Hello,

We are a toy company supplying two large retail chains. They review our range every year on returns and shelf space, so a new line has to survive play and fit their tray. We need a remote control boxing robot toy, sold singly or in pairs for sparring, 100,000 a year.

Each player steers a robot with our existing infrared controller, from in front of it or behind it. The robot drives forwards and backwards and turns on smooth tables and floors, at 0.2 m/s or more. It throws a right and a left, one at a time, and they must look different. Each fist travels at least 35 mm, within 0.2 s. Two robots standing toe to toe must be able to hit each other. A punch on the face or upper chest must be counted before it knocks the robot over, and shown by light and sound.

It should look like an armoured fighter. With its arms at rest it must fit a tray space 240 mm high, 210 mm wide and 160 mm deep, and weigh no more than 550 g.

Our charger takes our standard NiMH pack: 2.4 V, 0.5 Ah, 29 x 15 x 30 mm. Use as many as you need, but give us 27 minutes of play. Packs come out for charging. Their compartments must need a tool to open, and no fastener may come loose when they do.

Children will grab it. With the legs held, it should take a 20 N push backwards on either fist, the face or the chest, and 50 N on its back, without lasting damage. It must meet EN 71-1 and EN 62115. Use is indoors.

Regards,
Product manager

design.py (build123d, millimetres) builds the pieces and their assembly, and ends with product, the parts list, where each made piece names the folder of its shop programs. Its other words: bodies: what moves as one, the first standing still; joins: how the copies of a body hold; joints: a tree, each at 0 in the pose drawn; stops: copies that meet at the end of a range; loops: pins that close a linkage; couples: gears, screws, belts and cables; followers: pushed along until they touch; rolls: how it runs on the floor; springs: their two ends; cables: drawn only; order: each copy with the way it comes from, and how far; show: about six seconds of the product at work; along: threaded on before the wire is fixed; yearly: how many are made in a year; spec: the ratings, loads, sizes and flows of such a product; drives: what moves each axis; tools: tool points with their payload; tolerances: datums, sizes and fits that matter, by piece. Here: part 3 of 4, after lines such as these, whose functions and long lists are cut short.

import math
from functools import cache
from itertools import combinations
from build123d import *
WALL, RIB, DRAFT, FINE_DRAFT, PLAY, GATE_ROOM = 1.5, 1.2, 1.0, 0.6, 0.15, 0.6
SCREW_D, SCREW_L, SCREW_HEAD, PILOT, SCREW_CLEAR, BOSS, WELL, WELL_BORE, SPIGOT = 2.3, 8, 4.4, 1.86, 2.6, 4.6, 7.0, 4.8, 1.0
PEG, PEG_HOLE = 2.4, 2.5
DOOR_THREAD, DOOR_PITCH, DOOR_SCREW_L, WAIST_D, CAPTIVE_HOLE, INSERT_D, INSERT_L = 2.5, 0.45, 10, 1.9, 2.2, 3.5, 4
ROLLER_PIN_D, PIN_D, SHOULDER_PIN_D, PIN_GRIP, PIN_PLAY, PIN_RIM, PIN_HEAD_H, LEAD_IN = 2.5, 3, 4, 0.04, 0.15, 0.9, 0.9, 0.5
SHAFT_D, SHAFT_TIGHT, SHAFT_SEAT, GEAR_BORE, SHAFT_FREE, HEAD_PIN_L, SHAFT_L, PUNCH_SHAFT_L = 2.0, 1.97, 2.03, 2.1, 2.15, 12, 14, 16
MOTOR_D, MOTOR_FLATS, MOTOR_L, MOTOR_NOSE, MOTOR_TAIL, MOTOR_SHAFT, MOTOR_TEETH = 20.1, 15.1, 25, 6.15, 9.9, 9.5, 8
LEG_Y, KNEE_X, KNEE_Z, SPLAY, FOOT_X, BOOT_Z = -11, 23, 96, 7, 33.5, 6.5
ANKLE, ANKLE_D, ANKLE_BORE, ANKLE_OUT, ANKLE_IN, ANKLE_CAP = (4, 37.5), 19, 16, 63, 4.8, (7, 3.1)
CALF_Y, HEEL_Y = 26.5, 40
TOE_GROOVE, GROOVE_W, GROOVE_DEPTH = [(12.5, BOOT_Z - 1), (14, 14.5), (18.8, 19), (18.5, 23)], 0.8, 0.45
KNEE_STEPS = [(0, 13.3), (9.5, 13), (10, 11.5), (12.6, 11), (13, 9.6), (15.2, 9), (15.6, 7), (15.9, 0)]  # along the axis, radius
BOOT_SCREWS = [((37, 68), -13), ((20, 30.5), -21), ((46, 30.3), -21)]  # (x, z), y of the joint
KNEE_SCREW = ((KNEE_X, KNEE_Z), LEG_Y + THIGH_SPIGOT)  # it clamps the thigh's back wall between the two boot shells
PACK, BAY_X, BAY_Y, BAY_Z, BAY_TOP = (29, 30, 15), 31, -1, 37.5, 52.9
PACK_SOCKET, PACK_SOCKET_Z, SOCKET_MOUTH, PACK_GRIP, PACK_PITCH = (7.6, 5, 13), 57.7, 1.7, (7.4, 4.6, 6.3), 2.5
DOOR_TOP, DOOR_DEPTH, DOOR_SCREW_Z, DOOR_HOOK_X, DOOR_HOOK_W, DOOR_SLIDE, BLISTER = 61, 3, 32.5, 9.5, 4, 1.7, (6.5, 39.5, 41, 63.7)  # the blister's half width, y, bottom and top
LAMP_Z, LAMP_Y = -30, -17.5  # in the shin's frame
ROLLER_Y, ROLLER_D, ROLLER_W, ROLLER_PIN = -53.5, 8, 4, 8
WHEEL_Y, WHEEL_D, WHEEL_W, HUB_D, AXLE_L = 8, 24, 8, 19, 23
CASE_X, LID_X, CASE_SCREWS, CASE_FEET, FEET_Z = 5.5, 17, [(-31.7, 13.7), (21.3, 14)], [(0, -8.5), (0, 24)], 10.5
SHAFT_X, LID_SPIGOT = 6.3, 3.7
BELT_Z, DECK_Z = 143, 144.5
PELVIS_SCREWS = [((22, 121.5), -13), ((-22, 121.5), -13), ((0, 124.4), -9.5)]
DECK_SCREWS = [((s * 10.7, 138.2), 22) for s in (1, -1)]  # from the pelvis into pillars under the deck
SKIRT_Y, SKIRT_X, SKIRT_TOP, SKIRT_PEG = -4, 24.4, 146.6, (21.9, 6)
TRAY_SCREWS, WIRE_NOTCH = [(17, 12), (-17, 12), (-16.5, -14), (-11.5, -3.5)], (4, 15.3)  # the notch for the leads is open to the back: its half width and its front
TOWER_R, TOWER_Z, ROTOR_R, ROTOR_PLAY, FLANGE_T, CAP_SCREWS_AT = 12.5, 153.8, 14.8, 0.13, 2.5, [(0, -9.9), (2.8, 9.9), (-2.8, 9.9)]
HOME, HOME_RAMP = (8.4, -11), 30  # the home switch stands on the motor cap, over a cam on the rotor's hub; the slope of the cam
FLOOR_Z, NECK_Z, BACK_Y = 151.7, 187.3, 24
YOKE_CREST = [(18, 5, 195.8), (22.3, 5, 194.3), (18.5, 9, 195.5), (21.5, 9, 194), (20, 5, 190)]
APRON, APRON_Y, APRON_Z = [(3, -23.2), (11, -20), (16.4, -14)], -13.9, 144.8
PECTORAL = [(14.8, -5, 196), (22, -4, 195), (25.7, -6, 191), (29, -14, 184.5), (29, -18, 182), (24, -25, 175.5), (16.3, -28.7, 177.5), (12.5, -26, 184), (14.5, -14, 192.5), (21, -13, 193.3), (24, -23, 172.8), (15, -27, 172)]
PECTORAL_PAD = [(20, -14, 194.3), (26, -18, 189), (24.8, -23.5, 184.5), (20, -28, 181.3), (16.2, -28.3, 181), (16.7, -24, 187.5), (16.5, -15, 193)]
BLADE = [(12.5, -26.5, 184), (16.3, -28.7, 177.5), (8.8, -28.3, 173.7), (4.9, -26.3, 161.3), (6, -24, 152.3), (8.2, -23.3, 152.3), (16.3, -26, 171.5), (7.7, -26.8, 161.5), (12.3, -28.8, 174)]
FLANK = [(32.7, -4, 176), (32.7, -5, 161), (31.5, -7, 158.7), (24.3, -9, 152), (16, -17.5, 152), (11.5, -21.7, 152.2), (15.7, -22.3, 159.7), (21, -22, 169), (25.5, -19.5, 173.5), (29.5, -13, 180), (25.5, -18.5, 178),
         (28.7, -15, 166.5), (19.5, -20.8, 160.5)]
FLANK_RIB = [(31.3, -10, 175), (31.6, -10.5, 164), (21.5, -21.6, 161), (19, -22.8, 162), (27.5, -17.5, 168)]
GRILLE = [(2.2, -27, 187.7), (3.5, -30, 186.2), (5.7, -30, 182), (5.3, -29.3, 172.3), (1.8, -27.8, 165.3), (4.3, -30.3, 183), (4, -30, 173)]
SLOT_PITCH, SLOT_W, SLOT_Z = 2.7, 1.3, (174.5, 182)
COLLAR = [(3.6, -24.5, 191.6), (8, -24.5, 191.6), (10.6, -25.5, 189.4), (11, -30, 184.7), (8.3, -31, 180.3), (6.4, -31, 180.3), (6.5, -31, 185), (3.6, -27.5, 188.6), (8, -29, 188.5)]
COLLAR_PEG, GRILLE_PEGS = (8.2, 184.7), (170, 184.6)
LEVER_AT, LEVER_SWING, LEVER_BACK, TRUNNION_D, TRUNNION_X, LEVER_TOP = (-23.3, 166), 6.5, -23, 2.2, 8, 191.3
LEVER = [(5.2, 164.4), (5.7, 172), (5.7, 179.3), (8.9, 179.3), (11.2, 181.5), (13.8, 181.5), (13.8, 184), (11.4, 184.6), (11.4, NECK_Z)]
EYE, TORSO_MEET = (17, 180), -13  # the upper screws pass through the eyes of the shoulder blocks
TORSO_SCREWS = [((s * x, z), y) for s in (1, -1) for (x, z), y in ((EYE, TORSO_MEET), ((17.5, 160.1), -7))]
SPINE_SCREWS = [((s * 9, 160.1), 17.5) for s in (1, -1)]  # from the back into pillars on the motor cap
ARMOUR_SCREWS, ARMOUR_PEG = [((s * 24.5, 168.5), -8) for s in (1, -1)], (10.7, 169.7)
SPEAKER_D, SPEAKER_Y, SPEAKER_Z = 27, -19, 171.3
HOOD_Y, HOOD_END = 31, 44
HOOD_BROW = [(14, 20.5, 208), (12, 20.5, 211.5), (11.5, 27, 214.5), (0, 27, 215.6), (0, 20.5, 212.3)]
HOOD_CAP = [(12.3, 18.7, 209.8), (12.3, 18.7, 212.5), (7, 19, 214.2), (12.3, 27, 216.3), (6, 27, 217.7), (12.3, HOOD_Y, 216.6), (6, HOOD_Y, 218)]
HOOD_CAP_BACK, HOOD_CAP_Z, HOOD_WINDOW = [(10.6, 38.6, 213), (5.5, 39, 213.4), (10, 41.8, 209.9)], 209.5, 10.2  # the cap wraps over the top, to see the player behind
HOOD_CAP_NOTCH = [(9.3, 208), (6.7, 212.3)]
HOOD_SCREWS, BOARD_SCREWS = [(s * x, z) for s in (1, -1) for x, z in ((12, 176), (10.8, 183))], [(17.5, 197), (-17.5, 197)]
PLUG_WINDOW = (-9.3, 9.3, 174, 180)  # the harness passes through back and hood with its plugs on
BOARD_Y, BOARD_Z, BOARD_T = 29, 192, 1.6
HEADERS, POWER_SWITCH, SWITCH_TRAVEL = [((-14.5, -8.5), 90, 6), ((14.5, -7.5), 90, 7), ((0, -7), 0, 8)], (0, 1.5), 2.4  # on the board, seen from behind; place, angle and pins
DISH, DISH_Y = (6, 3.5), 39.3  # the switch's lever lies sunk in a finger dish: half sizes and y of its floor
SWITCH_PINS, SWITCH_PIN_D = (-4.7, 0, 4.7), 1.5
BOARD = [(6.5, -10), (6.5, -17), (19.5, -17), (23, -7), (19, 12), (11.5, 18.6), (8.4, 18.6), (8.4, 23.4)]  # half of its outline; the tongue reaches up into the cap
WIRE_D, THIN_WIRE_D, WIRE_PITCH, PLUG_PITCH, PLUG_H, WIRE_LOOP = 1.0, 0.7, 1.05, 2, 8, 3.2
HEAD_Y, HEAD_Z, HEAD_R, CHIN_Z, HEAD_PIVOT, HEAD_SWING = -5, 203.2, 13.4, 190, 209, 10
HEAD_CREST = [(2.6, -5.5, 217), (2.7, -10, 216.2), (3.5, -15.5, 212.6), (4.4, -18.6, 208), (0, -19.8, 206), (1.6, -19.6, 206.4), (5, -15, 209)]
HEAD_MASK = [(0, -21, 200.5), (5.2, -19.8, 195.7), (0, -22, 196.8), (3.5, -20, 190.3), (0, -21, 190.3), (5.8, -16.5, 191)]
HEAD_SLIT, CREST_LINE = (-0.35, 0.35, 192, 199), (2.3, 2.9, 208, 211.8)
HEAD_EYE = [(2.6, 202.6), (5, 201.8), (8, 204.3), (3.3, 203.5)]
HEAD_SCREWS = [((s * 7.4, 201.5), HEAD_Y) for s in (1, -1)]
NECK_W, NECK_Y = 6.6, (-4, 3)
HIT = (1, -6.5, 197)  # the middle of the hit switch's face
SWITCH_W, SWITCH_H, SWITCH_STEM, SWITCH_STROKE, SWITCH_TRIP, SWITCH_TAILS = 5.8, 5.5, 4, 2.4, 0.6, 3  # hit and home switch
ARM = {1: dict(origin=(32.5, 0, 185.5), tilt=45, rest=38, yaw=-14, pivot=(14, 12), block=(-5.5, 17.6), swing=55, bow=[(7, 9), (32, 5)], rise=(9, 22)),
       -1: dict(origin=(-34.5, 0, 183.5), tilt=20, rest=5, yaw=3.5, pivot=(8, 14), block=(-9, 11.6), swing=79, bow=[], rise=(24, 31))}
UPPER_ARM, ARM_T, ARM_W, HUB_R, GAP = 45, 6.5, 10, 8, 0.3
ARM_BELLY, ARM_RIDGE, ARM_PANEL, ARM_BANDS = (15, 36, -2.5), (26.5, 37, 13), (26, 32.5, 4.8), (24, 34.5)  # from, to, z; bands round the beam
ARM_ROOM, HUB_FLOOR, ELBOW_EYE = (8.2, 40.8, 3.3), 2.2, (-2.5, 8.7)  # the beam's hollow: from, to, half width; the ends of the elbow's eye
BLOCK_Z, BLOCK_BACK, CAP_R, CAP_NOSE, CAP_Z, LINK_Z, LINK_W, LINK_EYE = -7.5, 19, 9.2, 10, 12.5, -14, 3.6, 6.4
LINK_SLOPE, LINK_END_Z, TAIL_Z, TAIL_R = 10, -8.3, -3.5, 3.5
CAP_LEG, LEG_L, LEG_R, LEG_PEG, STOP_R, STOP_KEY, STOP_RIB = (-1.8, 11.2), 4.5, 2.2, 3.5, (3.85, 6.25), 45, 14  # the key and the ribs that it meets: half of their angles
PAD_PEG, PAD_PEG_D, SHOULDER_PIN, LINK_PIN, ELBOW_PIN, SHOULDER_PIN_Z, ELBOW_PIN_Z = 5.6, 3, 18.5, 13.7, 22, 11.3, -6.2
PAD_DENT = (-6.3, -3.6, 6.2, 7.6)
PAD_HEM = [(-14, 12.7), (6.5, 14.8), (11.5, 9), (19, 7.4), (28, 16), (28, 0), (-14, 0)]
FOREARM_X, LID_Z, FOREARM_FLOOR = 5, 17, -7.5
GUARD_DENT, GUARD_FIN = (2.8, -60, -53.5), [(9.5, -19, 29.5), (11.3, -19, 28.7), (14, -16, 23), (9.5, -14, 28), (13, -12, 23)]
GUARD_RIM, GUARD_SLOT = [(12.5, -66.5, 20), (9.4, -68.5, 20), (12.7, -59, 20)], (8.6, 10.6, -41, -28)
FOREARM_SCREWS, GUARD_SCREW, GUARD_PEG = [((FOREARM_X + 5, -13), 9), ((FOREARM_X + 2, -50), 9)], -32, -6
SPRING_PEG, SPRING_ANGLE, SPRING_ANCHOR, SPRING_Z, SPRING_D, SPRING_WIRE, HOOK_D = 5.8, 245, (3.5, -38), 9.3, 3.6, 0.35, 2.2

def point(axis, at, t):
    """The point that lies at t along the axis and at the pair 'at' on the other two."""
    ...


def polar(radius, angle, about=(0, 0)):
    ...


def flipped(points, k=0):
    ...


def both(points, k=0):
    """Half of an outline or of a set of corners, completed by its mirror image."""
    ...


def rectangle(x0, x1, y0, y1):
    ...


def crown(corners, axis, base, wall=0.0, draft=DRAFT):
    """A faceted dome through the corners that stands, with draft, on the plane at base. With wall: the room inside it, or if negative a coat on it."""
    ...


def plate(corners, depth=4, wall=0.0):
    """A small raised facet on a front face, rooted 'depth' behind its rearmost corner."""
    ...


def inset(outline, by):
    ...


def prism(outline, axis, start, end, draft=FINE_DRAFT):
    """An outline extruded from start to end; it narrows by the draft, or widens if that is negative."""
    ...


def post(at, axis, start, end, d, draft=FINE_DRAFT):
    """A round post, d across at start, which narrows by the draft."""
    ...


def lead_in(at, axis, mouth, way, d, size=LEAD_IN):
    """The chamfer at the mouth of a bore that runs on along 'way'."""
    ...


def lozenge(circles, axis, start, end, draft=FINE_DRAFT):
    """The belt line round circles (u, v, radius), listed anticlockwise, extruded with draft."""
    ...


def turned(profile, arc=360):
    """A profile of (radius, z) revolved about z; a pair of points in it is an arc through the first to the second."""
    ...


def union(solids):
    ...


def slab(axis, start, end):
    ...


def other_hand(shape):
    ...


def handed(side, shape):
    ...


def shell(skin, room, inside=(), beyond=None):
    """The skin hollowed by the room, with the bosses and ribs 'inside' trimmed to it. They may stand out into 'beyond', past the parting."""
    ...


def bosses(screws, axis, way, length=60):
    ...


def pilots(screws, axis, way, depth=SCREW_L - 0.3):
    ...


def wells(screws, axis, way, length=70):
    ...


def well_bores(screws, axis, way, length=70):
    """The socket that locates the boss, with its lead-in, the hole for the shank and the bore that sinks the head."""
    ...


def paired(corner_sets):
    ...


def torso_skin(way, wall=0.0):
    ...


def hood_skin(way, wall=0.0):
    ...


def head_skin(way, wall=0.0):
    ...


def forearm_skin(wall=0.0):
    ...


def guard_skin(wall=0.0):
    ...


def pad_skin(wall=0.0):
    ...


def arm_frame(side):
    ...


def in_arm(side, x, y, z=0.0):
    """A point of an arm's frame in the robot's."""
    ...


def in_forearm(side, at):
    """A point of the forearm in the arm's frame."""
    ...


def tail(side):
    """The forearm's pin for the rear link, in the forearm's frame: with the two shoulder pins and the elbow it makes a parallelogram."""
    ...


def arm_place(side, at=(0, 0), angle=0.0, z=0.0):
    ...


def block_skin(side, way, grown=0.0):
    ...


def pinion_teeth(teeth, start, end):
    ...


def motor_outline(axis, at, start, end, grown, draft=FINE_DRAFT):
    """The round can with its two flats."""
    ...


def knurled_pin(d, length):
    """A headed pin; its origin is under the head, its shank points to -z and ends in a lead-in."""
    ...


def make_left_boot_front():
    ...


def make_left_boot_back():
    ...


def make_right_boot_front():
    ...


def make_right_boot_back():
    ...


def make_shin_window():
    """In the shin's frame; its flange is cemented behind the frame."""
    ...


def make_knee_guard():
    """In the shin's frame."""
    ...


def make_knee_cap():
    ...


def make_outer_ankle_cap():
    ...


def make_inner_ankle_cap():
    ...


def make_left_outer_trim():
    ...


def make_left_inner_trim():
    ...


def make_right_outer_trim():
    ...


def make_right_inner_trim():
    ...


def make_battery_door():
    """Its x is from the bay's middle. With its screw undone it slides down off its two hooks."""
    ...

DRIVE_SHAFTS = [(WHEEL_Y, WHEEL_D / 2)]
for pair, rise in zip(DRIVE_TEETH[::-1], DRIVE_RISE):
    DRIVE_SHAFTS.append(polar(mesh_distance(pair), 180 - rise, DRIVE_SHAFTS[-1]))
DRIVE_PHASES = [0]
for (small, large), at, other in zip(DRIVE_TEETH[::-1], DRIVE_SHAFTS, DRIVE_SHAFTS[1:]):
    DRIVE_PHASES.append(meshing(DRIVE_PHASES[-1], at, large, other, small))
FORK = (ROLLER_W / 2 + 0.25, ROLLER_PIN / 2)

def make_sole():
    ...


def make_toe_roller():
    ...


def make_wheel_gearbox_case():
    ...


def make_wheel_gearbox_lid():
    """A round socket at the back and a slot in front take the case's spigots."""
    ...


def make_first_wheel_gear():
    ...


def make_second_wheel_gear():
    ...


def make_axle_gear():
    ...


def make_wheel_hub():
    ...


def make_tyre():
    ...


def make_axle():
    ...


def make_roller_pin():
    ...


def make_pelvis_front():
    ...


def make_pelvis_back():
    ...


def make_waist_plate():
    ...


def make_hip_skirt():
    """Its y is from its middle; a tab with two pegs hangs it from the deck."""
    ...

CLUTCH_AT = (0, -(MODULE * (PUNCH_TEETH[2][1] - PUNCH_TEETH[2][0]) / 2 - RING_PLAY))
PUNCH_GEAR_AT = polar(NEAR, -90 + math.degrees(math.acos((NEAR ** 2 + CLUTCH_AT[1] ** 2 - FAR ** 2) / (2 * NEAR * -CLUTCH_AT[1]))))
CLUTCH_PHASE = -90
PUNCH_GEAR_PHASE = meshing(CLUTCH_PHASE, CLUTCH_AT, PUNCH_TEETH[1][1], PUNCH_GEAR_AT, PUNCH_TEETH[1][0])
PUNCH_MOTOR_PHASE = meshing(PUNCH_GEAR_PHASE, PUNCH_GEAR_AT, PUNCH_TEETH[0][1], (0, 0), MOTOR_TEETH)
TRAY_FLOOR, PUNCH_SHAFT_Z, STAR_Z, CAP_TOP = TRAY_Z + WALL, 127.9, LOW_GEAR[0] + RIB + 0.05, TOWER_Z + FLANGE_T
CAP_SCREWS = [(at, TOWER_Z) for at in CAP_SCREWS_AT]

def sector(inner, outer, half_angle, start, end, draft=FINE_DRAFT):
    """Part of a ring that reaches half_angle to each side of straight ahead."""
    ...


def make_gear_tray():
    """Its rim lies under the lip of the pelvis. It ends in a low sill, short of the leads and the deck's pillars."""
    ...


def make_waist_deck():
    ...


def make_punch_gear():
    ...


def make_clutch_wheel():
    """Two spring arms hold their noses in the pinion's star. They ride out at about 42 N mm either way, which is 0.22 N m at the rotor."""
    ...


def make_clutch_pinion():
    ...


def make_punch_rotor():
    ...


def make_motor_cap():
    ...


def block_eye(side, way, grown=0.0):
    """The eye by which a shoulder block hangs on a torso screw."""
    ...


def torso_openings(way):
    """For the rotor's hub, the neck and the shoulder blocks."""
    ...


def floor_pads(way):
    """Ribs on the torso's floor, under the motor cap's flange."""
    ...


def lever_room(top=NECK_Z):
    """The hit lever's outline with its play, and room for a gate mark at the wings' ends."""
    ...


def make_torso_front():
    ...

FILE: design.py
def make_torso_back():
    hood_screws, (half, front) = [(at, BACK_Y) for at in HOOD_SCREWS], WIRE_NOTCH
    fins = [prism(rectangle(s * EYE[0] - RIB / 2, s * EYE[0] + RIB / 2, EYE[1] - WELL / 2 - 1.7, EYE[1] - 2.5), "y", 2 + PLAY, 40, -FINE_DRAFT) for s in (1, -1)]
    hood_bosses = [s for x, z in HOOD_SCREWS for s in (lozenge([(x, z, BOSS / 2), (x, NECK_Z if z > EYE[1] else z + 0.2, BOSS / 2)], "y", BACK_Y - SCREW_L - 0.8, BACK_Y, -FINE_DRAFT),
                                                       lozenge([(x, z, 1.4), (math.copysign(EYE[0], x), EYE[1], 1.4)], "y", BACK_Y - SCREW_L - 0.4, BACK_Y, -FINE_DRAFT))]
    with BuildPart() as part:
        add(shell(union([torso_skin(1), *(crown(c, "y", 0) for c in paired([YOKE_CREST]))]), torso_skin(1, WALL), [*wells(TORSO_SCREWS + SPINE_SCREWS, "y", 1), *fins, *hood_bosses, *floor_pads(1)], slab("y", -40, 0)))
        add([*well_bores(TORSO_SCREWS + SPINE_SCREWS, "y", 1), *pilots(hood_screws, "y", -1), *torso_openings(1)], mode=Mode.SUBTRACT)
        # The leads come up behind the rotor, screened by a tongue, and leave for the hood
        add(prism(rectangle(-half - 0.5, half + 0.5, APRON_Z, FLOOR_Z + 1), "y", 21.7, 23))
        add([prism(both([(half - 0.5, 21.6), (half - 0.3, front - 5)]), "z", FLOOR_Z - 1, TOWER_Z + 0.5, 0), prism(rectangle(*PLUG_WINDOW), "y", BACK_Y - 2, BACK_Y + 1, 0)], mode=Mode.SUBTRACT)
    return part.part


@cache
def chest_plates():
    return union([*(crown(c, "y", -3) for c in (PECTORAL, BLADE, FLANK)), *(plate(c, 3) for c in (PECTORAL_PAD, FLANK_RIB))])


def chest_armour(side):
    """One side, held by a screw and a cemented peg. A pad under its blade shuts the hit lever's trunnion in."""
    plates, (pivot_y, pivot_z), screw = handed(side, chest_plates()), LEVER_AT, ARMOUR_SCREWS[side < 0:][:1]
    with BuildPart() as part:
        add(plates)
        add([torso_skin(-1), prism(lever_room(), "y", LEVER_BACK - WALL, 0, -FINE_DRAFT)], mode=Mode.SUBTRACT)
        add([s.moved(arm_frame(side)) for s in (block_skin(side, -1, GAP), post((0, 0), "z", -1, ARM_T, 2 * (HUB_R + GAP), 0))], mode=Mode.SUBTRACT)
        add([*(boss & plates for boss in bosses(screw, "y", -1)), post((side * ARMOUR_PEG[0], ARMOUR_PEG[1]), "y", -22.2, -25.8, PEG - 0.05, -FINE_DRAFT),
             prism(rectangle(side * (TRUNNION_X - 1.6), side * TRUNNION_X, pivot_z - 1, pivot_z + 1), "y", pivot_y - TRUNNION_D / 2 - 0.08, -26, -FINE_DRAFT) & plates])
        add(pilots(screw, "y", -1), mode=Mode.SUBTRACT)
    return part.part


def make_left_chest_armour():
    return chest_armour(1)


def make_right_chest_armour():
    return chest_armour(-1)


@cache
def lever_face():
    """The chest's wall between the armour's blades, with a web that rises between the collars. Its wings lie under the armour, which stops it."""
    half = COLLAR[0][0] - GAP
    flats = [prism(outline, "y", LEVER_BACK, LEVER_BACK - WALL, 0) for outline in (both(LEVER), rectangle(-half, half, NECK_Z - 1, LEVER_TOP))]
    return union([torso_skin(-1) & prism(both(LEVER), "y", LEVER_BACK, -32), *flats])


def make_hit_lever():
    chin = HEAD_MASK[4][1] - (HEAD_MASK[4][1] - HEAD_MASK[2][1]) * (LEVER_TOP - HEAD_MASK[4][2]) / (HEAD_MASK[2][2] - HEAD_MASK[4][2])
    with BuildPart() as part:
        add([lever_face(), post(LEVER_AT, "x", -TRUNNION_X, TRUNNION_X, TRUNNION_D, 0), prism(rectangle(-1.5, 1.5, LEVER_TOP - 2.7, LEVER_TOP), "y", LEVER_BACK, chin - 0.01, 0)])
        # Sound opening, and holes for the pegs of grille and collars
        add(prism(rectangle(-SLOT_PITCH - 1, SLOT_PITCH + 1, *SLOT_Z), "y", LEVER_BACK, -30, -FINE_DRAFT), mode=Mode.SUBTRACT)
        add([post(at, "y", LEVER_BACK, -30, PEG_HOLE, -FINE_DRAFT) for at in (*both([COLLAR_PEG]), *((0, z) for z in GRILLE_PEGS))], mode=Mode.SUBTRACT)
    return part.part


def make_chest_grille():
    low, high = SLOT_Z
    with BuildPart() as part:
        add(plate(both(GRILLE), 2.5))
        add([torso_skin(-1), lever_face()], mode=Mode.SUBTRACT)
        add([post((0, z), "y", LEVER_BACK - 0.5, -27.5, PEG, -FINE_DRAFT) for z in GRILLE_PEGS])
        add([lozenge([(k * SLOT_PITCH, low + SLOT_W / 2, SLOT_W / 2), (k * SLOT_PITCH, high - SLOT_W / 2, SLOT_W / 2)], "y", -26, -32, -DRAFT) for k in (-1, 0, 1)], mode=Mode.SUBTRACT)
    return part.part


@cache
def make_left_collar():
    with BuildPart() as part:
        add(crown(COLLAR, "y", -23.6))
        add([torso_skin(-1), lever_face(), plate(both(GRILLE), 4, -0.1)], mode=Mode.SUBTRACT)
        add(post(COLLAR_PEG, "y", LEVER_BACK - 0.1, -27, PEG, 0))
    return part.part


def make_right_collar():
    return other_hand(make_left_collar())


# Hood
def make_hood():
    screws = [(at, BOARD_Y) for at in BOARD_SCREWS]
    with BuildPart() as part:
        add(shell(hood_skin(-1), hood_skin(-1, WALL), bosses(screws, "y", -1)))
        add([*pilots(screws, "y", -1, 9), *(post(at, "y", BACK_Y - 1, BACK_Y + 2, SCREW_CLEAR, 0) for at in HOOD_SCREWS), prism(rectangle(*PLUG_WINDOW), "y", BACK_Y - 1, BACK_Y + 2, 0)], mode=Mode.SUBTRACT)
        # Open to the front and the top under the cap, for the lamp and the infrared receiver
        add([prism(rectangle(-HOOD_WINDOW, HOOD_WINDOW, sill, 220), "y", HOOD_Y, front, 0) for sill, front in ((HOOD_CAP_NOTCH[1][1] - 0.6, 17), (HOOD_CAP_Z + 0.4, HOOD_BROW[0][1] + WALL))], mode=Mode.SUBTRACT)
    return part.part


def make_hood_back():
    """Its two wells clamp the board; its dish keeps the switch's lever off the floor in a fall."""
    meet, x, z = BOARD_Y + BOARD_T, POWER_SWITCH[0], BOARD_Z + POWER_SWITCH[1]
    dish, lining = (prism(rectangle(x - DISH[0] - a, x + DISH[0] + a, z - DISH[1] - a, z + DISH[1] + a), "y", DISH_Y - b, HOOD_END + 1, -25) for a, b in ((0, 0), (0.95, WALL)))
    notch = [(u + 0.2, v) for u, v, _ in ((HOOD_CAP[-2][0], HOOD_Y - 1, 0), HOOD_CAP[-2], *HOOD_CAP_BACK[::2], (HOOD_CAP_BACK[2][0] - 0.4, HOOD_END, 0))]
    with BuildPart() as part:
        add(shell(hood_skin(1), hood_skin(1, WALL), [*(post(at, "y", meet, 60, WELL, -FINE_DRAFT) for at in BOARD_SCREWS), lining], slab("y", 0, HOOD_Y)))
        add([s for at in BOARD_SCREWS for s in (post(at, "y", meet, meet + 2, SCREW_CLEAR, 0), post(at, "y", meet + WALL, 60, WELL_BORE, -FINE_DRAFT))], mode=Mode.SUBTRACT)
        add([dish, prism(rectangle(x - 3.2, x + 3.2, z - 1.9, z + 1.9), "y", DISH_Y - WALL, DISH_Y, -3), prism(both(notch), "z", HOOD_CAP_Z - 0.1, 220, 0)], mode=Mode.SUBTRACT)
    return part.part

def make_hood_cap():
    """A frosted dome over the receiver; two ribs set it in the hood's window."""
    skin, room = (crown(both(HOOD_CAP + HOOD_CAP_BACK), "z", HOOD_CAP_Z, wall) for wall in (0, WALL))
    rib = HOOD_WINDOW - 0.1
    with BuildPart() as part:
        add(skin)
        add([room & prism(rectangle(RIB - rib, rib - RIB, 0, 50), "z", HOOD_CAP_Z, 220), hood_skin(-1), hood_skin(1, WALL), prism(both(HOOD_CAP_NOTCH), "y", 22, 17, -DRAFT)], mode=Mode.SUBTRACT)
        add([prism(rectangle(s * (rib - RIB - 0.1), s * rib, 24, 28), "z", 217, HOOD_CAP_NOTCH[1][1]) & skin for s in (1, -1)])
    return part.part


def make_main_board():
    """Seen from behind, where the plugs and the switch are; the chips lie on its other face."""
    with BuildPart() as part:
        with BuildSketch() as outline:
            Polygon(*both(BOARD), align=None)
            fillet(outline.vertices(), 1)
            with Locations([(x, z - BOARD_Z) for x, z in BOARD_SCREWS]):
                Circle(1.35, mode=Mode.SUBTRACT)
            with Locations([(POWER_SWITCH[0] + x, POWER_SWITCH[1]) for x in SWITCH_PINS]):
                Circle(SWITCH_PIN_D / 2, mode=Mode.SUBTRACT)
        extrude(amount=BOARD_T)
    return part.part


# Head
def head_half(way, inside):
    """Half of the skull, with bearings for the cross pin; the edges of its neck opening are its stops."""
    bearings = [prism(rectangle(s * (NECK_W / 2 + 0.3), s * 7.3, HEAD_PIVOT - 2.4, HEAD_PIVOT + 2.4), "y", HEAD_Y, HEAD_Y + way * 20, -FINE_DRAFT) for s in (1, -1)]
    swing = math.radians(HEAD_SWING)
    edge = NECK_Y[1] + 0.02 if way > 0 else HEAD_Y + (NECK_Y[0] - HEAD_Y - (HEAD_PIVOT - CHIN_Z) * math.sin(swing)) / math.cos(swing)
    with BuildPart() as part:
        add(shell(head_skin(way), head_skin(way, WALL), [*bearings, *inside], slab("y", -40, HEAD_Y) if way > 0 else None))
        add([post((HEAD_Y, HEAD_PIVOT), "x", -6.2, 6.2, SHAFT_FREE, 0), prism(both([(NECK_W / 2 + 0.7, HEAD_Y - way), (NECK_W / 2 + 0.5, edge)]), "z", CHIN_Z - 1, CHIN_Z + 4, 0)], mode=Mode.SUBTRACT)
    return part.part


def make_head_front():
    x, y, z = HIT
    striker = prism(rectangle(x - 0.7, x + 0.7, z - 1.5, z + 1.5), "y", y - SWITCH_STEM, -25, -FINE_DRAFT)  # presses the hit switch
    with BuildPart() as part:
        add(head_half(-1, [*bosses(HEAD_SCREWS, "y", -1), striker]))
        add(pilots(HEAD_SCREWS, "y", -1), mode=Mode.SUBTRACT)
        add([prism(eye, "y", -13, -24, -DRAFT) - head_skin(-1, GROOVE_DEPTH) for eye in paired([HEAD_EYE])], mode=Mode.SUBTRACT)
        # The slit in the mask, and the lines beside the jewel
        add(prism(rectangle(*HEAD_SLIT), "y", -19, -24, -DRAFT) - plate(both(HEAD_MASK), 8, GROOVE_DEPTH), mode=Mode.SUBTRACT)
        add([prism(line, "y", -14, -22, -DRAFT) - crown(both(HEAD_CREST), "y", HEAD_Y, GROOVE_DEPTH) for line in paired([rectangle(*CREST_LINE)])], mode=Mode.SUBTRACT)
    return part.part


def make_head_back():
    with BuildPart() as part:
        add(head_half(1, wells(HEAD_SCREWS, "y", 1)))
        add(well_bores(HEAD_SCREWS, "y", 1), mode=Mode.SUBTRACT)
    return part.part


def make_neck_bracket():
    """Its forked foot grips the torso's top wall; it holds the hit switch and the head's pin."""
    (front, back), (x, y, z), half = NECK_Y, HIT, SWITCH_W / 2 + 0.03
    base = y + SWITCH_H + 0.05
    tails = base + SWITCH_TAILS + 0.3
    foot = [(3, NECK_Z - WALL - 2.2), (3, NECK_Z - WALL - 0.2), (0, NECK_Z - WALL - 0.2), (0, NECK_Z + 0.05), (3, NECK_Z + 0.05), (3, NECK_Z + 1.9), (0, NECK_Z + 1.9)]
    crest = [(back, 193), (tails + RIB, 194.5), (tails + RIB, 200.5), (HEAD_Y + 2.7, HEAD_PIVOT + 1.4), (HEAD_Y + 1.2, HEAD_PIVOT + 2.7), (HEAD_Y - 1.2, HEAD_PIVOT + 2.7), (HEAD_Y - 2.7, HEAD_PIVOT + 1.4),
             (HEAD_Y - 2.7, 205), (y, 202), (y, 192.8), (front, 192.8)]
    outline = [*((back + u, v) for u, v in foot), *crest, *((front - u, v) for u, v in foot[::-1])]
    pockets = [rectangle(y - 1, base, z - half, z + half), rectangle(front + 1.3, back - 1.3, 180, z - half + 0.2), [(y + 1.3, z + half + 1.3), (1, z + half + 1.3), (HEAD_Y + 2.3, 206.3), (HEAD_Y - 1.3, 206.3)]]
    with BuildPart() as part:
        add(prism(outline, "x", -NECK_W / 2, NECK_W / 2))
        add([*(prism(p, "x", x - SWITCH_W / 2, NECK_W, -FINE_DRAFT) for p in pockets), post((HEAD_Y, HEAD_PIVOT), "x", -NECK_W, NECK_W, SHAFT_SEAT, 0)], mode=Mode.SUBTRACT)
        # Room for the switch's tails and their leads, which it opens to the channel below; the switch bears on its rim
        add(prism([(base - 1, z - half), (back - 1.3, z - half - 1), (tails, z - 2), (tails, z + 2), (base - 1, z + 2)], "x", x - SWITCH_W / 2 + 0.8, NECK_W, -FINE_DRAFT), mode=Mode.SUBTRACT)
    return part.part


# Arms
def block_holes(side):
    """For the shoulder pin, the link's pin and the leg of the cap, and the pockets that core the pins' ribs; one side core forms them."""
    x, y = ARM[side]["pivot"]
    holes = [((0, 0), SHOULDER_PIN_D - PIN_GRIP, BLOCK_Z - 0.1), ((x, y), PIN_D - PIN_GRIP, BLOCK_Z - 0.1), (CAP_LEG, LEG_PEG + 0.1, -2.5)]
    return [*(post((side * u, v), "z", depth, 6, d, 0) for (u, v), d, depth in holes), post((0, -5.4), "z", BLOCK_Z + WALL, 6, 3, -FINE_DRAFT),
            lozenge([(side * (x + 0.4), v, 1.5) for v in (-1, y - 5.2)], "z", BLOCK_Z + WALL, 6, -FINE_DRAFT)]


@cache
def block_body(side):
    """A box that is cored from behind, with its eye, in the arm's frame."""
    from_torso, (x, y), (inner, outer), eye = arm_frame(side).inverse(), ARM[side]["pivot"], ARM[side]["block"], (side * EYE[0], EYE[1])
    profile = rectangle(side * inner, side * outer, BLOCK_Z, -GAP)
    # Ribs of the block's full height grip the knurls of the shoulder pin and of the link's pin
    ribs = [prism(rectangle(side * a, side * b, BLOCK_Z - 1, 1), "y", -10, end) for a, b, end in ((inner if side > 0 else -3.6, 3.6, 4), (x - 3, outer, y + 3.2))]
    with BuildPart() as part:
        add([s for way in (1, -1) for s in (block_skin(side, way), block_eye(side, way).moved(from_torso))])
        add(union([block_skin(side, -1, -WALL - 0.1) & slab("y", 0, -20), prism(inset(profile, WALL - 0.1), "y", 0, BLOCK_BACK + 1, -FINE_DRAFT)]) - ribs, mode=Mode.SUBTRACT)
        add([s.moved(from_torso) for s in (post(eye, "y", -3, 3, WELL + 0.4, -FINE_DRAFT), lead_in(eye, "y", 2, -1, WELL + 0.45))], mode=Mode.SUBTRACT)
    return part.part


def shoulder_block(side):
    with BuildPart() as part:
        add(block_body(side))
        add(block_holes(side), mode=Mode.SUBTRACT)
    return part.part


def make_left_shoulder_block():
    return shoulder_block(1)


def make_right_shoulder_block():
    return shoulder_block(-1)


@cache
def make_left_shoulder_cap():
    """It stands on the block by a leg, carries the pad, and its key is the upper arm's stop."""
    low = ARM_T + GAP
    floor, cup = low + WALL, [(0, 0, CAP_R), (CAP_NOSE, 0, CAP_R - 0.7)]
    leg = [(CAP_LEG[0] + x, CAP_LEG[1], LEG_R) for x in (0, LEG_L)]
    with BuildPart() as part:
        add([lozenge(cup, "z", low, CAP_Z, 1.5), lozenge([(*leg[0][:2], LEG_R), (CAP_LEG[0], 7, LEG_R), (CAP_LEG[0] + LEG_L, 7, LEG_R), leg[1]], "z", low, floor + 1.5)])
        add(lozenge([(x, y, r - WALL - 0.1) for x, y, r in cup], "z", floor, CAP_Z, -FINE_DRAFT), mode=Mode.SUBTRACT)
        add([post((0, 0), "z", floor, SHOULDER_PIN_Z, SHOULDER_PIN_D + 3.2), *(post((0, s * PAD_PEG), "z", floor, CAP_Z, PAD_PEG_D + 2.6) for s in (1, -1))])
        add([lozenge(leg, "z", low, -GAP - 0.06), post(CAP_LEG, "z", -GAP, -GAP - WALL - 0.4, LEG_PEG, 0), sector(*STOP_R, STOP_KEY, low, HUB_FLOOR + 0.5).rotate(Axis.Z, -90)])
        add([post((0, 0), "z", 0, CAP_Z, SHOULDER_PIN_D + 0.05, 0), post((0, 0), "z", SHOULDER_PIN_Z, CAP_Z, SHOULDER_PIN_D + 2 * PIN_RIM + 0.3, -DRAFT),
             *(post((0, s * PAD_PEG), "z", floor, CAP_Z, PAD_PEG_D + 0.06, -FINE_DRAFT) for s in (1, -1))], mode=Mode.SUBTRACT)
    return part.part


def make_right_shoulder_cap():
    return other_hand(make_left_shoulder_cap())


def make_shoulder_pad():
    pegs = [post((0, s * PAD_PEG), "z", CAP_Z - 3, 40, PAD_PEG_D, -FINE_DRAFT) for s in (1, -1)]
    gussets = [prism(r, "z", CAP_Z + 2, 40, -FINE_DRAFT) for r in (rectangle(-0.45, 0.45, -14, 14), *(rectangle(-12, 1, s * PAD_PEG - 0.45, s * PAD_PEG + 0.45) for s in (1, -1)))]
    with BuildPart() as part:
        add(shell(pad_skin(), pad_skin(WALL), gussets))
        add([prism(dent, "z", 20, 35, -DRAFT) - pad_skin(GROOVE_DEPTH) for dent in (rectangle(*PAD_DENT), flipped(rectangle(*PAD_DENT), 1))], mode=Mode.SUBTRACT)
        add(prism(PAD_HEM, "y", -30, 30, 0), mode=Mode.SUBTRACT)
        add([peg & pad_skin() for peg in pegs])
    return part.part


def upper_arm(side):
    """From the shoulder along +x. Two ribs in its hub meet the cap's key at the ends of the swing."""
    size, half = ARM[side], ARM_W / 2
    clear = STOP_KEY + STOP_RIB - 0.3
    ribs = (180 + size["rest"] - clear, 180 + size["rest"] + size["swing"] + clear, size["rest"] + size["swing"] / 2)
    (a, b, belly), (c, d, ridge), (start, end, room), sleeve = ARM_BELLY, ARM_RIDGE, ARM_ROOM, STOP_R[0] - 0.25
    with BuildPart() as part:
        add([post((0, 0), "z", 0, ARM_T, 2 * HUB_R), lozenge([(4, 0, half), (UPPER_ARM, 0, half - 0.2)], "z", 0, ARM_T)])
        add(crown(both([(a, half - 0.2, -0.5), (a + 2, half - 0.4, belly), (b, half - 0.4, belly), (b + 0.5, half - 0.2, -0.5)], 1), "z", 0))
        add(crown(both([(c, 3.6, ARM_T + 2.5), (c + 1, 2, ridge), (d - 1.5, 2, ridge), (d, 3.6, ARM_T + 2.5)], 1), "z", ARM_T))
        add([prism(rectangle(x - 0.7, x + 0.7, -half - 0.4, half + 0.4), "z", 0, ARM_T + 0.3) for x in ARM_BANDS])
        add(prism(rectangle(*ARM_PANEL[:2], -half - 0.35, half + 0.35), "z", 0, ARM_PANEL[2]))
        add([post((UPPER_ARM, 0), "z", root, tip, PIN_D + 3.4) for root, tip in zip((0, ARM_T), ELBOW_EYE)])
        add([prism(rectangle(start, end, -room, room), "z", belly - 0.5, ARM_T - WALL), prism(rectangle(c + 1.7, d - 1.7, -1.8, 1.8), "z", ARM_T - 2, ridge - 1.6),
             prism(rectangle(ARM_BANDS[0], b + 2, 0, half + 1), "z", 0, belly - 0.5, -DRAFT),  # room for the forearm's tail
             turned([(sleeve - 0.05, ARM_T + 1), (sleeve + 0.05, HUB_FLOOR), (HUB_R - 1.5, HUB_FLOOR), (HUB_R - 1.4, ARM_T + 1)])], mode=Mode.SUBTRACT)
        add([sector(sleeve - 0.5, HUB_R - 1, STOP_RIB, HUB_FLOOR, ARM_T).rotate(Axis.Z, angle + 90) for angle in ribs])
        peg = polar(SPRING_PEG, SPRING_ANGLE + size["rest"] + size["yaw"], (UPPER_ARM, 0))
        add([post(peg, "z", 0, ARM_T, HOOK_D + 1.2) - prism(rectangle(start, end, -room, room), "z", belly - 0.5, ARM_T - WALL), post(peg, "z", ARM_T, LID_Z - 0.4, HOOK_D)])
        add([post((0, 0), "z", 0, ARM_T + 1, SHOULDER_PIN_D + PIN_PLAY - 0.04, -FINE_DRAFT), post((UPPER_ARM, 0), "z", *ELBOW_EYE, PIN_D + PIN_PLAY, 0)], mode=Mode.SUBTRACT)
    return handed(side, part.part)


def make_upper_arm_cover():
    """A channel that is cemented into the upper arm and makes a closed box of it, so that it can't twist."""
    start, end, room = ARM_ROOM
    outline = rectangle(start + 0.1, end - GATE_ROOM, 0.08 - room, room - 0.08)
    with BuildPart() as part:
        add(prism(outline, "z", 0, ARM_T - WALL))
        add(prism(inset(outline, RIB), "z", WALL, ARM_T, -FINE_DRAFT), mode=Mode.SUBTRACT)
    return part.part


def make_left_upper_arm():
    return upper_arm(1)


def make_right_upper_arm():
    return upper_arm(-1)


def rear_link(side):
    """It starts under the shoulder block and rises to the forearm's tail. The left one is bowed, to reach back to its lug and to clear the chest."""
    line, (start, end) = [(0, 0), *ARM[side]["bow"], (UPPER_ARM, 0)], ARM[side]["rise"]
    low, top, far = BLOCK_Z - GAP, TAIL_Z - GAP, UPPER_ARM + LINK_EYE
    profile = [(-LINK_EYE, LINK_Z), (LINK_SLOPE, LINK_Z), (UPPER_ARM - LINK_EYE, LINK_END_Z), (far, LINK_END_Z), (far, top), (end, top), (start, low), (-LINK_EYE, low)]
    with BuildPart() as part:
        add([lozenge([(*a, LINK_W / 2), (*b, LINK_W / 2)], "z", LINK_Z, top) for a, b in zip(line, line[1:])])
        add([post(at, "z", LINK_Z, top, LINK_EYE) for at in (line[0], line[-1])])
        add(prism(profile, "y", -20, 20, 0), mode=Mode.INTERSECT)
        add([post(at, "z", LINK_Z, top, PIN_D + PIN_PLAY, 0) for at in (line[0], line[-1])], mode=Mode.SUBTRACT)
    return handed(side, part.part)


def make_left_rear_link():
    return rear_link(1)


def make_right_rear_link():
    return rear_link(-1)


@cache
def forearm_body():
    """Forearm and fist as one tub."""
    inside = [*wells(FOREARM_SCREWS, "z", -1), post((0, 0), "z", ELBOW_EYE[0] - GAP, -20, PIN_D + 4, -FINE_DRAFT), post(SPRING_ANCHOR, "z", SPRING_Z - 0.5, -20, 3.8, -FINE_DRAFT)]
    with BuildPart() as part:
        add(shell(forearm_skin(), forearm_skin(WALL), inside))
        add(post(SPRING_ANCHOR, "z", SPRING_Z - 0.5, LID_Z - 0.2, HOOK_D))
        add([*well_bores(FOREARM_SCREWS, "z", -1), post((0, 0), "z", 0, ELBOW_PIN_Z, PIN_D + 0.03, 0)], mode=Mode.SUBTRACT)
    return part.part


def tail_pillar(side, start, end):
    x, y = tail(side)
    return lozenge([(x, y - 7, TAIL_R + 0.1), (x, y, TAIL_R + 0.1)], "z", start, end)


def forearm(side):
    """A pillar on the rear wall takes the link's pin; the inner corner is open for the upper arm."""
    (x, y), seat = tail(side), LINK_END_Z + LINK_PIN
    with BuildPart() as part:
        add(forearm_body())
        add(prism([(-20, -6), (-4, -6), (-4, 4), (5.6, 4), (5.6, 20), (-20, 20)], "z", ARM_BELLY[2] - 0.6, LID_Z + 1, -DRAFT), mode=Mode.SUBTRACT)
        add(tail_pillar(side, LID_Z, TAIL_Z) - forearm_skin(WALL))
        add([post((x, y), "z", TAIL_Z, LID_Z, PIN_D - PIN_GRIP, 0), lead_in((x, y), "z", TAIL_Z, 1, PIN_D - PIN_GRIP, 0.3), lozenge([(x, 6, 1.9), (x, y, 1.9)], "z", seat + 0.5, LID_Z, -FINE_DRAFT),
             prism(rectangle(x - 1.7, x + 1.7, 6, y - 3.3), "z", TAIL_Z + WALL, LID_Z, -FINE_DRAFT)], mode=Mode.SUBTRACT)
    return handed(side, part.part)


def make_left_forearm():
    return forearm(1)


def make_right_forearm():
    return forearm(-1)


def forearm_lid(side):
    rim = Face(forearm_skin().faces().filter_by(Plane.XY).sort_by(Axis.Z)[-1].outer_wire())
    boss = ELBOW_EYE[1] + GAP
    with BuildPart() as part:
        extrude(rim, amount=WALL, dir=(0, 0, 1))
        add([tail_pillar(side, LID_Z, LID_Z + WALL), *bosses(FOREARM_SCREWS, "z", 1, LID_Z - FOREARM_SCREWS[0][1]), post((0, 0), "z", LID_Z, boss, PIN_D + 3.2)])
        add([*pilots(FOREARM_SCREWS, "z", 1), post((0, 0), "z", boss, ELBOW_PIN_Z + ELBOW_PIN + 0.3, PIN_D + 0.03, 0), lead_in((0, 0), "z", boss, 1, PIN_D + 0.03),
             post((FOREARM_X, GUARD_SCREW), "z", LID_Z, LID_Z + WALL, SCREW_CLEAR, 0), post((FOREARM_X, GUARD_PEG), "z", LID_Z, LID_Z + WALL, PEG_HOLE, 0)], mode=Mode.SUBTRACT)
    return handed(side, part.part)


def make_left_forearm_lid():
    return forearm_lid(1)


def make_right_forearm_lid():
    return forearm_lid(-1)


def make_forearm_armour():
    """From the forearm's middle line."""
    base, (half, front, back) = LID_Z + WALL, GUARD_DENT
    screw = [((0, GUARD_SCREW), base)]
    with BuildPart() as part:
        add(shell(guard_skin(), guard_skin(WALL), [*bosses(screw, "z", 1), post((0, GUARD_PEG), "z", base, 40, 3.6, -FINE_DRAFT)]))
        add([post((0, GUARD_PEG), "z", base, LID_Z, PEG, 0), *(crown(c, "z", base + 3) - guard_skin(WALL) for c in paired([GUARD_FIN])), crown(both(GUARD_RIM), "z", base) - guard_skin(WALL)])
        add([prism(slot, "z", base + 3, 40, -DRAFT) - guard_skin(GROOVE_DEPTH) for slot in paired([rectangle(*GUARD_SLOT)])], mode=Mode.SUBTRACT)
        add([*pilots(screw, "z", 1, 10), prism(rectangle(-half, half, front, back), "z", 26, 40, -DRAFT) - guard_skin(GROOVE_DEPTH)], mode=Mode.SUBTRACT)
    return part.part


def make_shoulder_pin():
    return knurled_pin(SHOULDER_PIN_D, SHOULDER_PIN)


def make_link_pin():
    return knurled_pin(PIN_D, LINK_PIN)


SPRING_ENDS = polar(SPRING_PEG, SPRING_ANGLE), SPRING_ANCHOR  # the pegs of the upper arm and the forearm, in the forearm's frame
SPRING_FITTED = round(math.dist(*SPRING_ENDS) - HOOK_D + 0.1, 1)


def make_return_spring():
    return turned([(SPRING_D / 2 - SPRING_WIRE, 0), (SPRING_D / 2, 0), (SPRING_D / 2, SPRING_FITTED), (SPRING_D / 2 - SPRING_WIRE, SPRING_FITTED)])


# Bought parts
def make_screw():
    r, head = SCREW_D / 2, SCREW_HEAD / 2
    with BuildPart() as part:
        add(turned([(0, -SCREW_L), (0.25, -SCREW_L), (r, 1.84 - SCREW_L), (r, 0), (head, 0), (head, 1.1), (1.45, 1.91), (0, 1.91)]))
        with BuildSketch(Plane.XY.offset(1.91)):
            Rectangle(2.2, 0.5)
            Rectangle(0.5, 2.2)
        extrude(amount=-1, mode=Mode.SUBTRACT)
    return part.part


def make_door_screw():
    """Its pan head is that of ISO 7045."""
    r, waist, head = DOOR_THREAD / 2, INSERT_L - DOOR_SCREW_L, DOOR_THREAD
    with BuildPart() as part:
        add(turned([(0, -DOOR_SCREW_L), (r - 0.25, -DOOR_SCREW_L), (r, 0.25 - DOOR_SCREW_L), (r, waist), (WAIST_D / 2, waist), (WAIST_D / 2, 0), (head, 0), (head, 1.2), (1.6, 2.1), (0, 2.1)]))
        with BuildSketch(Plane.XY.offset(2.1)):
            Rectangle(2.6, 0.6)
            Rectangle(0.6, 2.6)
        extrude(amount=-1.2, mode=Mode.SUBTRACT)
    return part.part


def make_door_insert():
    return turned([(DOOR_THREAD / 2, -INSERT_L), (INSERT_D / 2, -INSERT_L), (INSERT_D / 2, 0), (DOOR_THREAD / 2, 0)])


def dowel(d, length):
    return turned([(0, 0), (0.4 * d, 0), (d / 2, d / 10), (d / 2, length - d / 10), (0.4 * d, length), (0, length)])


MOTOR_TABS = [(s * 3.5, 6.2) for s in (1, -1)]


def make_motor():
    """The can, with two solder tabs on its end cap."""
    with BuildPart() as part:
        add([motor_outline("z", (0, 0), 0, -MOTOR_L, 0, 0), post((0, 0), "z", 0, 1.6, MOTOR_NOSE, 0), post((0, 0), "z", -MOTOR_L, -MOTOR_L - 2, MOTOR_TAIL, 0)])
        with Locations([(x, y, -MOTOR_L - 0.75) for x, y in MOTOR_TABS]):
            Box(1.5, 0.4, 1.5)
        add(post((0, 0), "z", 2, -MOTOR_L, SHAFT_D + 0.06, 0), mode=Mode.SUBTRACT)
    return part.part


def make_motor_shaft():
    return union([post((0, 0), "z", 0.1 - MOTOR_L, MOTOR_SHAFT, SHAFT_D, 0), pinion_teeth(MOTOR_TEETH, 1.8, MOTOR_SHAFT)])


def make_battery_pack():
    with BuildPart() as part:
        with BuildSketch(Plane.XZ):
            SlotOverall(PACK[0], PACK[2])
        extrude(amount=-PACK[1])
    return part.part


def housing(size, pocket=None):
    """A plastic block on z = 0, open at the top by a pocket."""
    with BuildPart() as part:
        Box(*size, align=(Align.CENTER, Align.CENTER, Align.MIN))
        if pocket:
            with Locations((0, 0, size[2])):
                Box(*pocket, align=(Align.CENTER, Align.CENTER, Align.MAX), mode=Mode.SUBTRACT)
    return part.part


def header_width(pins):
    return (pins - 1) * PLUG_PITCH + 3.9


def socket(pins):
    """JST PH, 2 mm pitch; a slot keys the plug."""
    width = header_width(pins)
    with BuildPart() as part:
        add(housing((width, 4.5, 6), (width - 1, 3.5, 4.5)))
        add(prism(rectangle(-0.8, 0.8, 1, 3), "z", 2.5, 6, 0), mode=Mode.SUBTRACT)
    return part.part


def plug(pins):
    width = header_width(pins)
    return union([prism(rectangle(0.48 - width / 2, width / 2 - 0.48, -1.77, 1.77), "z", 1.5, 6, 0), prism(rectangle(-0.7, 0.7, 1, 2.2), "z", 3, 6, 0), prism(rectangle(-width / 2, width / 2, -2.25, 2.25), "z", 6, 8, 0)])


def make_pack_socket():
    """z = 0 is the outside of the calf: a flange lies behind the wall, and two sprung barbs before it."""
    wide, high, long = PACK_SOCKET
    half, mouth = wide / 2, SOCKET_MOUTH
    barb = [(half, 0.05), (half + 0.6, 0.05), (half, mouth - 0.1), (half - 0.3, mouth - 0.1), (half - 0.3, 0.05)]
    with BuildPart() as part:
        add(prism(rectangle(-half, half, -high / 2, high / 2), "z", mouth - long, mouth, 0))
        add([prism(rectangle(-half - 1.3, half + 1.3, -high / 2, high / 2), "z", -WALL, -WALL - 1, 0), *(prism(b, "y", -1.2, 1.2, 0) for b in paired([barb]))])
        add([prism(rectangle(0.8 - half, half - 0.8, 0.8 - high / 2, high / 2 - 0.8), "z", mouth - 6, mouth, 0), prism(rectangle(-0.8, 0.8, 1, 3), "z", mouth - 3, mouth, 0)], mode=Mode.SUBTRACT)
    return part.part


def make_pack_plug():
    (wide, high, _), (grip_w, grip_h, grip), mouth = PACK_SOCKET, PACK_GRIP, SOCKET_MOUTH
    return union([prism(rectangle(0.78 - wide / 2, wide / 2 - 0.78, 0.78 - high / 2, high / 2 - 0.78), "z", mouth - 6, mouth, 0), prism(rectangle(-0.7, 0.7, 1, grip_h / 2), "z", mouth - 2.5, mouth, 0),
                  prism(rectangle(-grip_w / 2, grip_w / 2, -grip_h / 2, grip_h / 2), "z", mouth, mouth + grip, 0)])


def make_lamp():
    return union([turned([(0, 0), (1.9, 0), (1.9, 1), (1.5, 1), (1.5, 3.7), (polar(1.5, 45, (0, 3.7)), (0, 5.2))]), prism(rectangle(-1.5, 1.5, -0.25, 0.25), "z", 0, -4, 0)])


def make_speaker():
    r = SPEAKER_D / 2
    return turned([(0, 1.2), (3, 1.6), (r - 1.5, 0.5), (r - 1.5, 0), (r, 0), (r, 2), (7, 3), (7, 5), (0, 5)])


def make_detector_switch():
    with BuildPart() as part:
        add([housing((SWITCH_W, SWITCH_W, SWITCH_H)), *(prism(rectangle(s * 1.2 - 0.15, s * 1.2 + 0.15, -0.3, 0.3), "z", 0, -SWITCH_TAILS, 0) for s in (1, -1))])
        add(post((0, 0), "z", SWITCH_H, 1, 2.7, 0), mode=Mode.SUBTRACT)
    return part.part


def make_detector_stem():
    r, tip = 1.3, SWITCH_H + SWITCH_STEM
    return turned([(0, 3.5), (r, 3.5), (r, tip - r), (polar(r, 45, (0, tip - r)), (0, tip))])


def make_power_switch():
    return housing((12.7, 6.6, 6.4), (3 + SWITCH_TRAVEL, 3.1, 4))


def make_power_switch_slider():
    return housing((3, 3, 9.9))


# Places. Of each pair, copy 1 is on the left and copy 2 on the right
SIDES = (1, -1)
HAND = {1: "Left", -1: "Right"}
X, Y, Z = (1, 0, 0), (0, 1, 0), (0, 0, 1)


def back(way):
    return [-v for v in way]


def aimed(at, way):
    """A place whose z points that way."""
    return Plane(at, z_dir=way).location


def shin(side):
    return Location((side * KNEE_X, 0, KNEE_Z), (0, -side * SPLAY, 0))


def foot_place(side):
    return Pos(side * FOOT_X, 0, 0)


def pack_socket_place(side):
    return Plane((side * BAY_X, CALF_Y, PACK_SOCKET_Z), x_dir=back(X), z_dir=Y).location


def on_shaft(side, k, x=0.0, turn=True):
    """A place on shaft k of a wheel drive, with z along it."""
    return Plane((side * FOOT_X + x, *DRIVE_SHAFTS[k]), x_dir=Y, z_dir=X).location * Rot(0, 0, DRIVE_PHASES[k] * turn)


def on_board(at, angle=0.0, z=0.0):
    return Plane((0, BOARD_Y, BOARD_Z), x_dir=back(X), z_dir=Y).location * Location((*at, z), (0, 0, angle))


def forearm_place(side, at=(0, 0), z=0.0):
    return arm_place(side, in_forearm(side, at), ARM[side]["yaw"], z)


def link_place(side):
    return arm_place(side, ARM[side]["pivot"], -ARM[side]["rest"])


def spring_line(side):
    """The return spring's ends, at the upper arm and at the forearm."""
    a, b = (Vector(in_arm(side, *in_forearm(side, end), SPRING_Z + SPRING_D / 2)) for end in SPRING_ENDS)
    return [tuple((a + b) / 2 + (b - a).normalized() * s * SPRING_FITTED / 2) for s in (-1, 1)]


def screwed(screws, axis, way, seat=WALL):
    """Places of screws whose heads lie 'seat' beyond the joint."""
    return [aimed(point(axis, at, meet + way * seat), point(axis, (0, 0), way)) for at, meet in screws]


PUNCH_MOTOR = Location((0, 0, DECK_Z), (0, 180, 0))
HIT_PLACE = Plane((HIT[0], HIT[1] + SWITCH_H, HIT[2]), x_dir=X, z_dir=back(Y)).location
HOME_PLACE = Plane((*HOME, CAP_TOP + SWITCH_H), x_dir=X, z_dir=back(Z)).location

if __name__ == "__main__":
    screw = make_screw()
    motor, motor_shaft = make_motor(), make_motor_shaft()
    assembly = Compound(children=[
        Location() * make_pelvis_front(),  # Pelvis front-1
        Location() * make_pelvis_back(),  # Pelvis back-1
        *[place * screw for place in screwed(PELVIS_SCREWS, "y", 1)],  # Pelvis screw
        *[place * screw for place in screwed(DECK_SCREWS, "y", 1)],  # Deck screw
        Location() * make_waist_plate(),  # Waist plate-1
        *[Location((0, SKIRT_Y, 0), (0, 0, 90 - 90 * s)) * make_hip_skirt() for s in SIDES],  # Hip skirt
        Location() * make_left_boot_front(),  # Left boot front-1
        Location() * make_left_boot_back(),  # Left boot back-1
        Location() * make_right_boot_front(),  # Right boot front-1
        Location() * make_right_boot_back(),  # Right boot back-1
        *[place * screw for s in SIDES for place in screwed([((s * x, z), y) for (x, z), y in (KNEE_SCREW, *BOOT_SCREWS)], "y", 1)],  # Boot screw
        Location() * make_left_outer_trim(),  # Left outer trim-1
        Location() * make_left_inner_trim(),  # Left inner trim-1
        Location() * make_right_outer_trim(),  # Right outer trim-1
        Location() * make_right_inner_trim(),  # Right inner trim-1
        *[shin(s) * make_shin_window() for s in SIDES],  # Shin window
        *[shin(s) * Location((0, LAMP_Y, LAMP_Z + 1), (180, 0, 0)) * make_lamp() for s in SIDES],  # Shin lamp
        *[shin(s) * make_knee_guard() for s in SIDES],  # Knee guard
        *[shin(s) * aimed((t * s * KNEE_STEPS[-1][0], LEG_Y, 0), (t * s, 0, 0)) * make_knee_cap() for s in SIDES for t in (1, -1)],  # Knee cap
        *[aimed((s * ANKLE_OUT, *ANKLE), (s, 0, 0)) * make_outer_ankle_cap() for s in SIDES],  # Outer ankle cap
        *[aimed((s * ANKLE_IN, *ANKLE), (-s, 0, 0)) * make_inner_ankle_cap() for s in SIDES],  # Inner ankle cap
        *[Pos(s * BAY_X, BAY_Y + 0.1, BAY_Z + PACK[2] / 2) * make_battery_pack() for s in SIDES],  # Battery pack
        *[pack_socket_place(s) * make_pack_socket() for s in SIDES],  # Pack socket
        *[pack_socket_place(s) * make_pack_plug() for s in SIDES],  # Pack plug
        *[Pos(s * BAY_X, 0, 0) * make_battery_door() for s in SIDES],  # Battery door
        *[aimed((s * BAY_X, CALF_Y, DOOR_SCREW_Z), Y) * make_door_insert() for s in SIDES],  # Door insert
        *[aimed((s * BAY_X, CALF_Y + DOOR_SCREW_L - INSERT_L, DOOR_SCREW_Z), Y) * make_door_screw() for s in SIDES],  # Door screw
        *[foot_place(s) * make_sole() for s in SIDES],  # Sole
        *[aimed((s * FOOT_X, ROLLER_Y, ROLLER_D / 2), X) * make_toe_roller() for s in SIDES],  # Toe roller
        *[aimed((s * FOOT_X - FORK[1], ROLLER_Y, ROLLER_D / 2), back(X)) * make_roller_pin() for s in SIDES],  # Roller pin
        *[foot_place(s) * make_wheel_gearbox_case() for s in SIDES],  # Wheel gearbox case
        *[foot_place(s) * make_wheel_gearbox_lid() for s in SIDES],  # Wheel gearbox lid
        *[foot_place(s) * place * screw for s in SIDES for place in screwed([(at, LID_X + SPIGOT) for at in CASE_SCREWS], "x", 1)],  # Gearbox screw
        *[foot_place(s) * place * screw for s in SIDES for place in screwed([(at, FEET_Z) for at in CASE_FEET], "z", 1)],  # Sole screw
        *[on_shaft(s, 3, CASE_X, False) * motor for s in SIDES],  # Wheel motor
        *[on_shaft(s, 3, CASE_X) * motor_shaft for s in SIDES],  # Wheel motor shaft

        *[on_shaft(s, k, SHAFT_X) * dowel(SHAFT_D, SHAFT_L) for s in SIDES for k in (2, 1)],  # Wheel gear shaft
        *[on_shaft(s, 2) * make_first_wheel_gear() for s in SIDES],  # First wheel gear
        *[on_shaft(s, 1) * make_second_wheel_gear() for s in SIDES],  # Second wheel gear
        *[on_shaft(s, 0) * make_axle_gear() for s in SIDES],  # Axle gear
        *[on_shaft(s, 0) * make_wheel_hub() for s in SIDES],  # Wheel hub
        *[on_shaft(s, 0) * make_tyre() for s in SIDES],  # Tyre
        *[on_shaft(s, 0, -WHEEL_W / 2) * Rot(180, 0, 0) * make_axle() for s in SIDES],  # Axle
        Location() * make_gear_tray(),  # Gear tray-1
        Location() * make_waist_deck(),  # Waist deck-1
        *[place * screw for place in screwed([(at, TRAY_FLOOR) for at in TRAY_SCREWS], "z", -1)],  # Tray screw
        *[Pos(*at, PUNCH_SHAFT_Z) * dowel(SHAFT_D, PUNCH_SHAFT_L) for at in (PUNCH_GEAR_AT, CLUTCH_AT)],  # Punch gear shaft
        PUNCH_MOTOR * motor,  # Punch motor-1
        PUNCH_MOTOR * Rot(0, 0, 180 - PUNCH_MOTOR_PHASE) * motor_shaft,  # Punch motor shaft-1
        Location(PUNCH_GEAR_AT, PUNCH_GEAR_PHASE) * make_punch_gear(),  # Punch gear-1
        Location(CLUTCH_AT, CLUTCH_PHASE) * make_clutch_wheel(),  # Clutch wheel-1
        Location(CLUTCH_AT, CLUTCH_PHASE) * make_clutch_pinion(),  # Clutch pinion-1
        Location() * make_punch_rotor(),  # Punch rotor-1
        Location() * make_motor_cap(),  # Motor cap-1
        HOME_PLACE * make_detector_switch(),  # Home switch-1
        HOME_PLACE * Pos(0, 0, -SWITCH_TRIP) * make_detector_stem(),  # Home switch stem-1
        *[place * screw for place in screwed(CAP_SCREWS, "z", 1, FLANGE_T)],  # Cap screw
        Location() * make_torso_front(),  # Torso front-1
        Location() * make_torso_back(),  # Torso back-1
        *[place * screw for place in screwed(TORSO_SCREWS, "y", 1)],  # Torso screw
        *[place * screw for place in screwed(SPINE_SCREWS, "y", 1)],  # Spine screw
        Location() * make_hit_lever(),  # Hit lever-1
        Location() * make_chest_grille(),  # Chest grille-1
        Location() * make_left_chest_armour(),  # Left chest armour-1
        Location() * make_right_chest_armour(),  # Right chest armour-1
        *[place * screw for place in screwed(ARMOUR_SCREWS, "y", 1)],  # Armour screw
        Location() * make_left_collar(),  # Left collar-1
        Location() * make_right_collar(),  # Right collar-1
        aimed((0, SPEAKER_Y, SPEAKER_Z), Y) * make_speaker(),  # Speaker-1
        Location() * make_hood(),  # Hood-1
        Location() * make_hood_back(),  # Hood back-1
        Location() * make_hood_cap(),  # Hood cap-1
        *[place * screw for place in screwed([(at, BACK_Y) for at in HOOD_SCREWS], "y", 1)],  # Hood screw
        on_board((0, 0)) * make_main_board(),  # Main board-1
        *[place * screw for place in screwed([(at, BOARD_Y + BOARD_T) for at in BOARD_SCREWS], "y", 1)],  # Board screw
        *[on_board(at, angle, BOARD_T) * socket(pins) for at, angle, pins in HEADERS[:1]],  # Leg socket
        *[on_board(at, angle, BOARD_T) * socket(pins) for at, angle, pins in HEADERS[1:2]],  # Right leg socket
        *[on_board(at, angle, BOARD_T) * socket(pins) for at, angle, pins in HEADERS[2:]],  # Torso socket
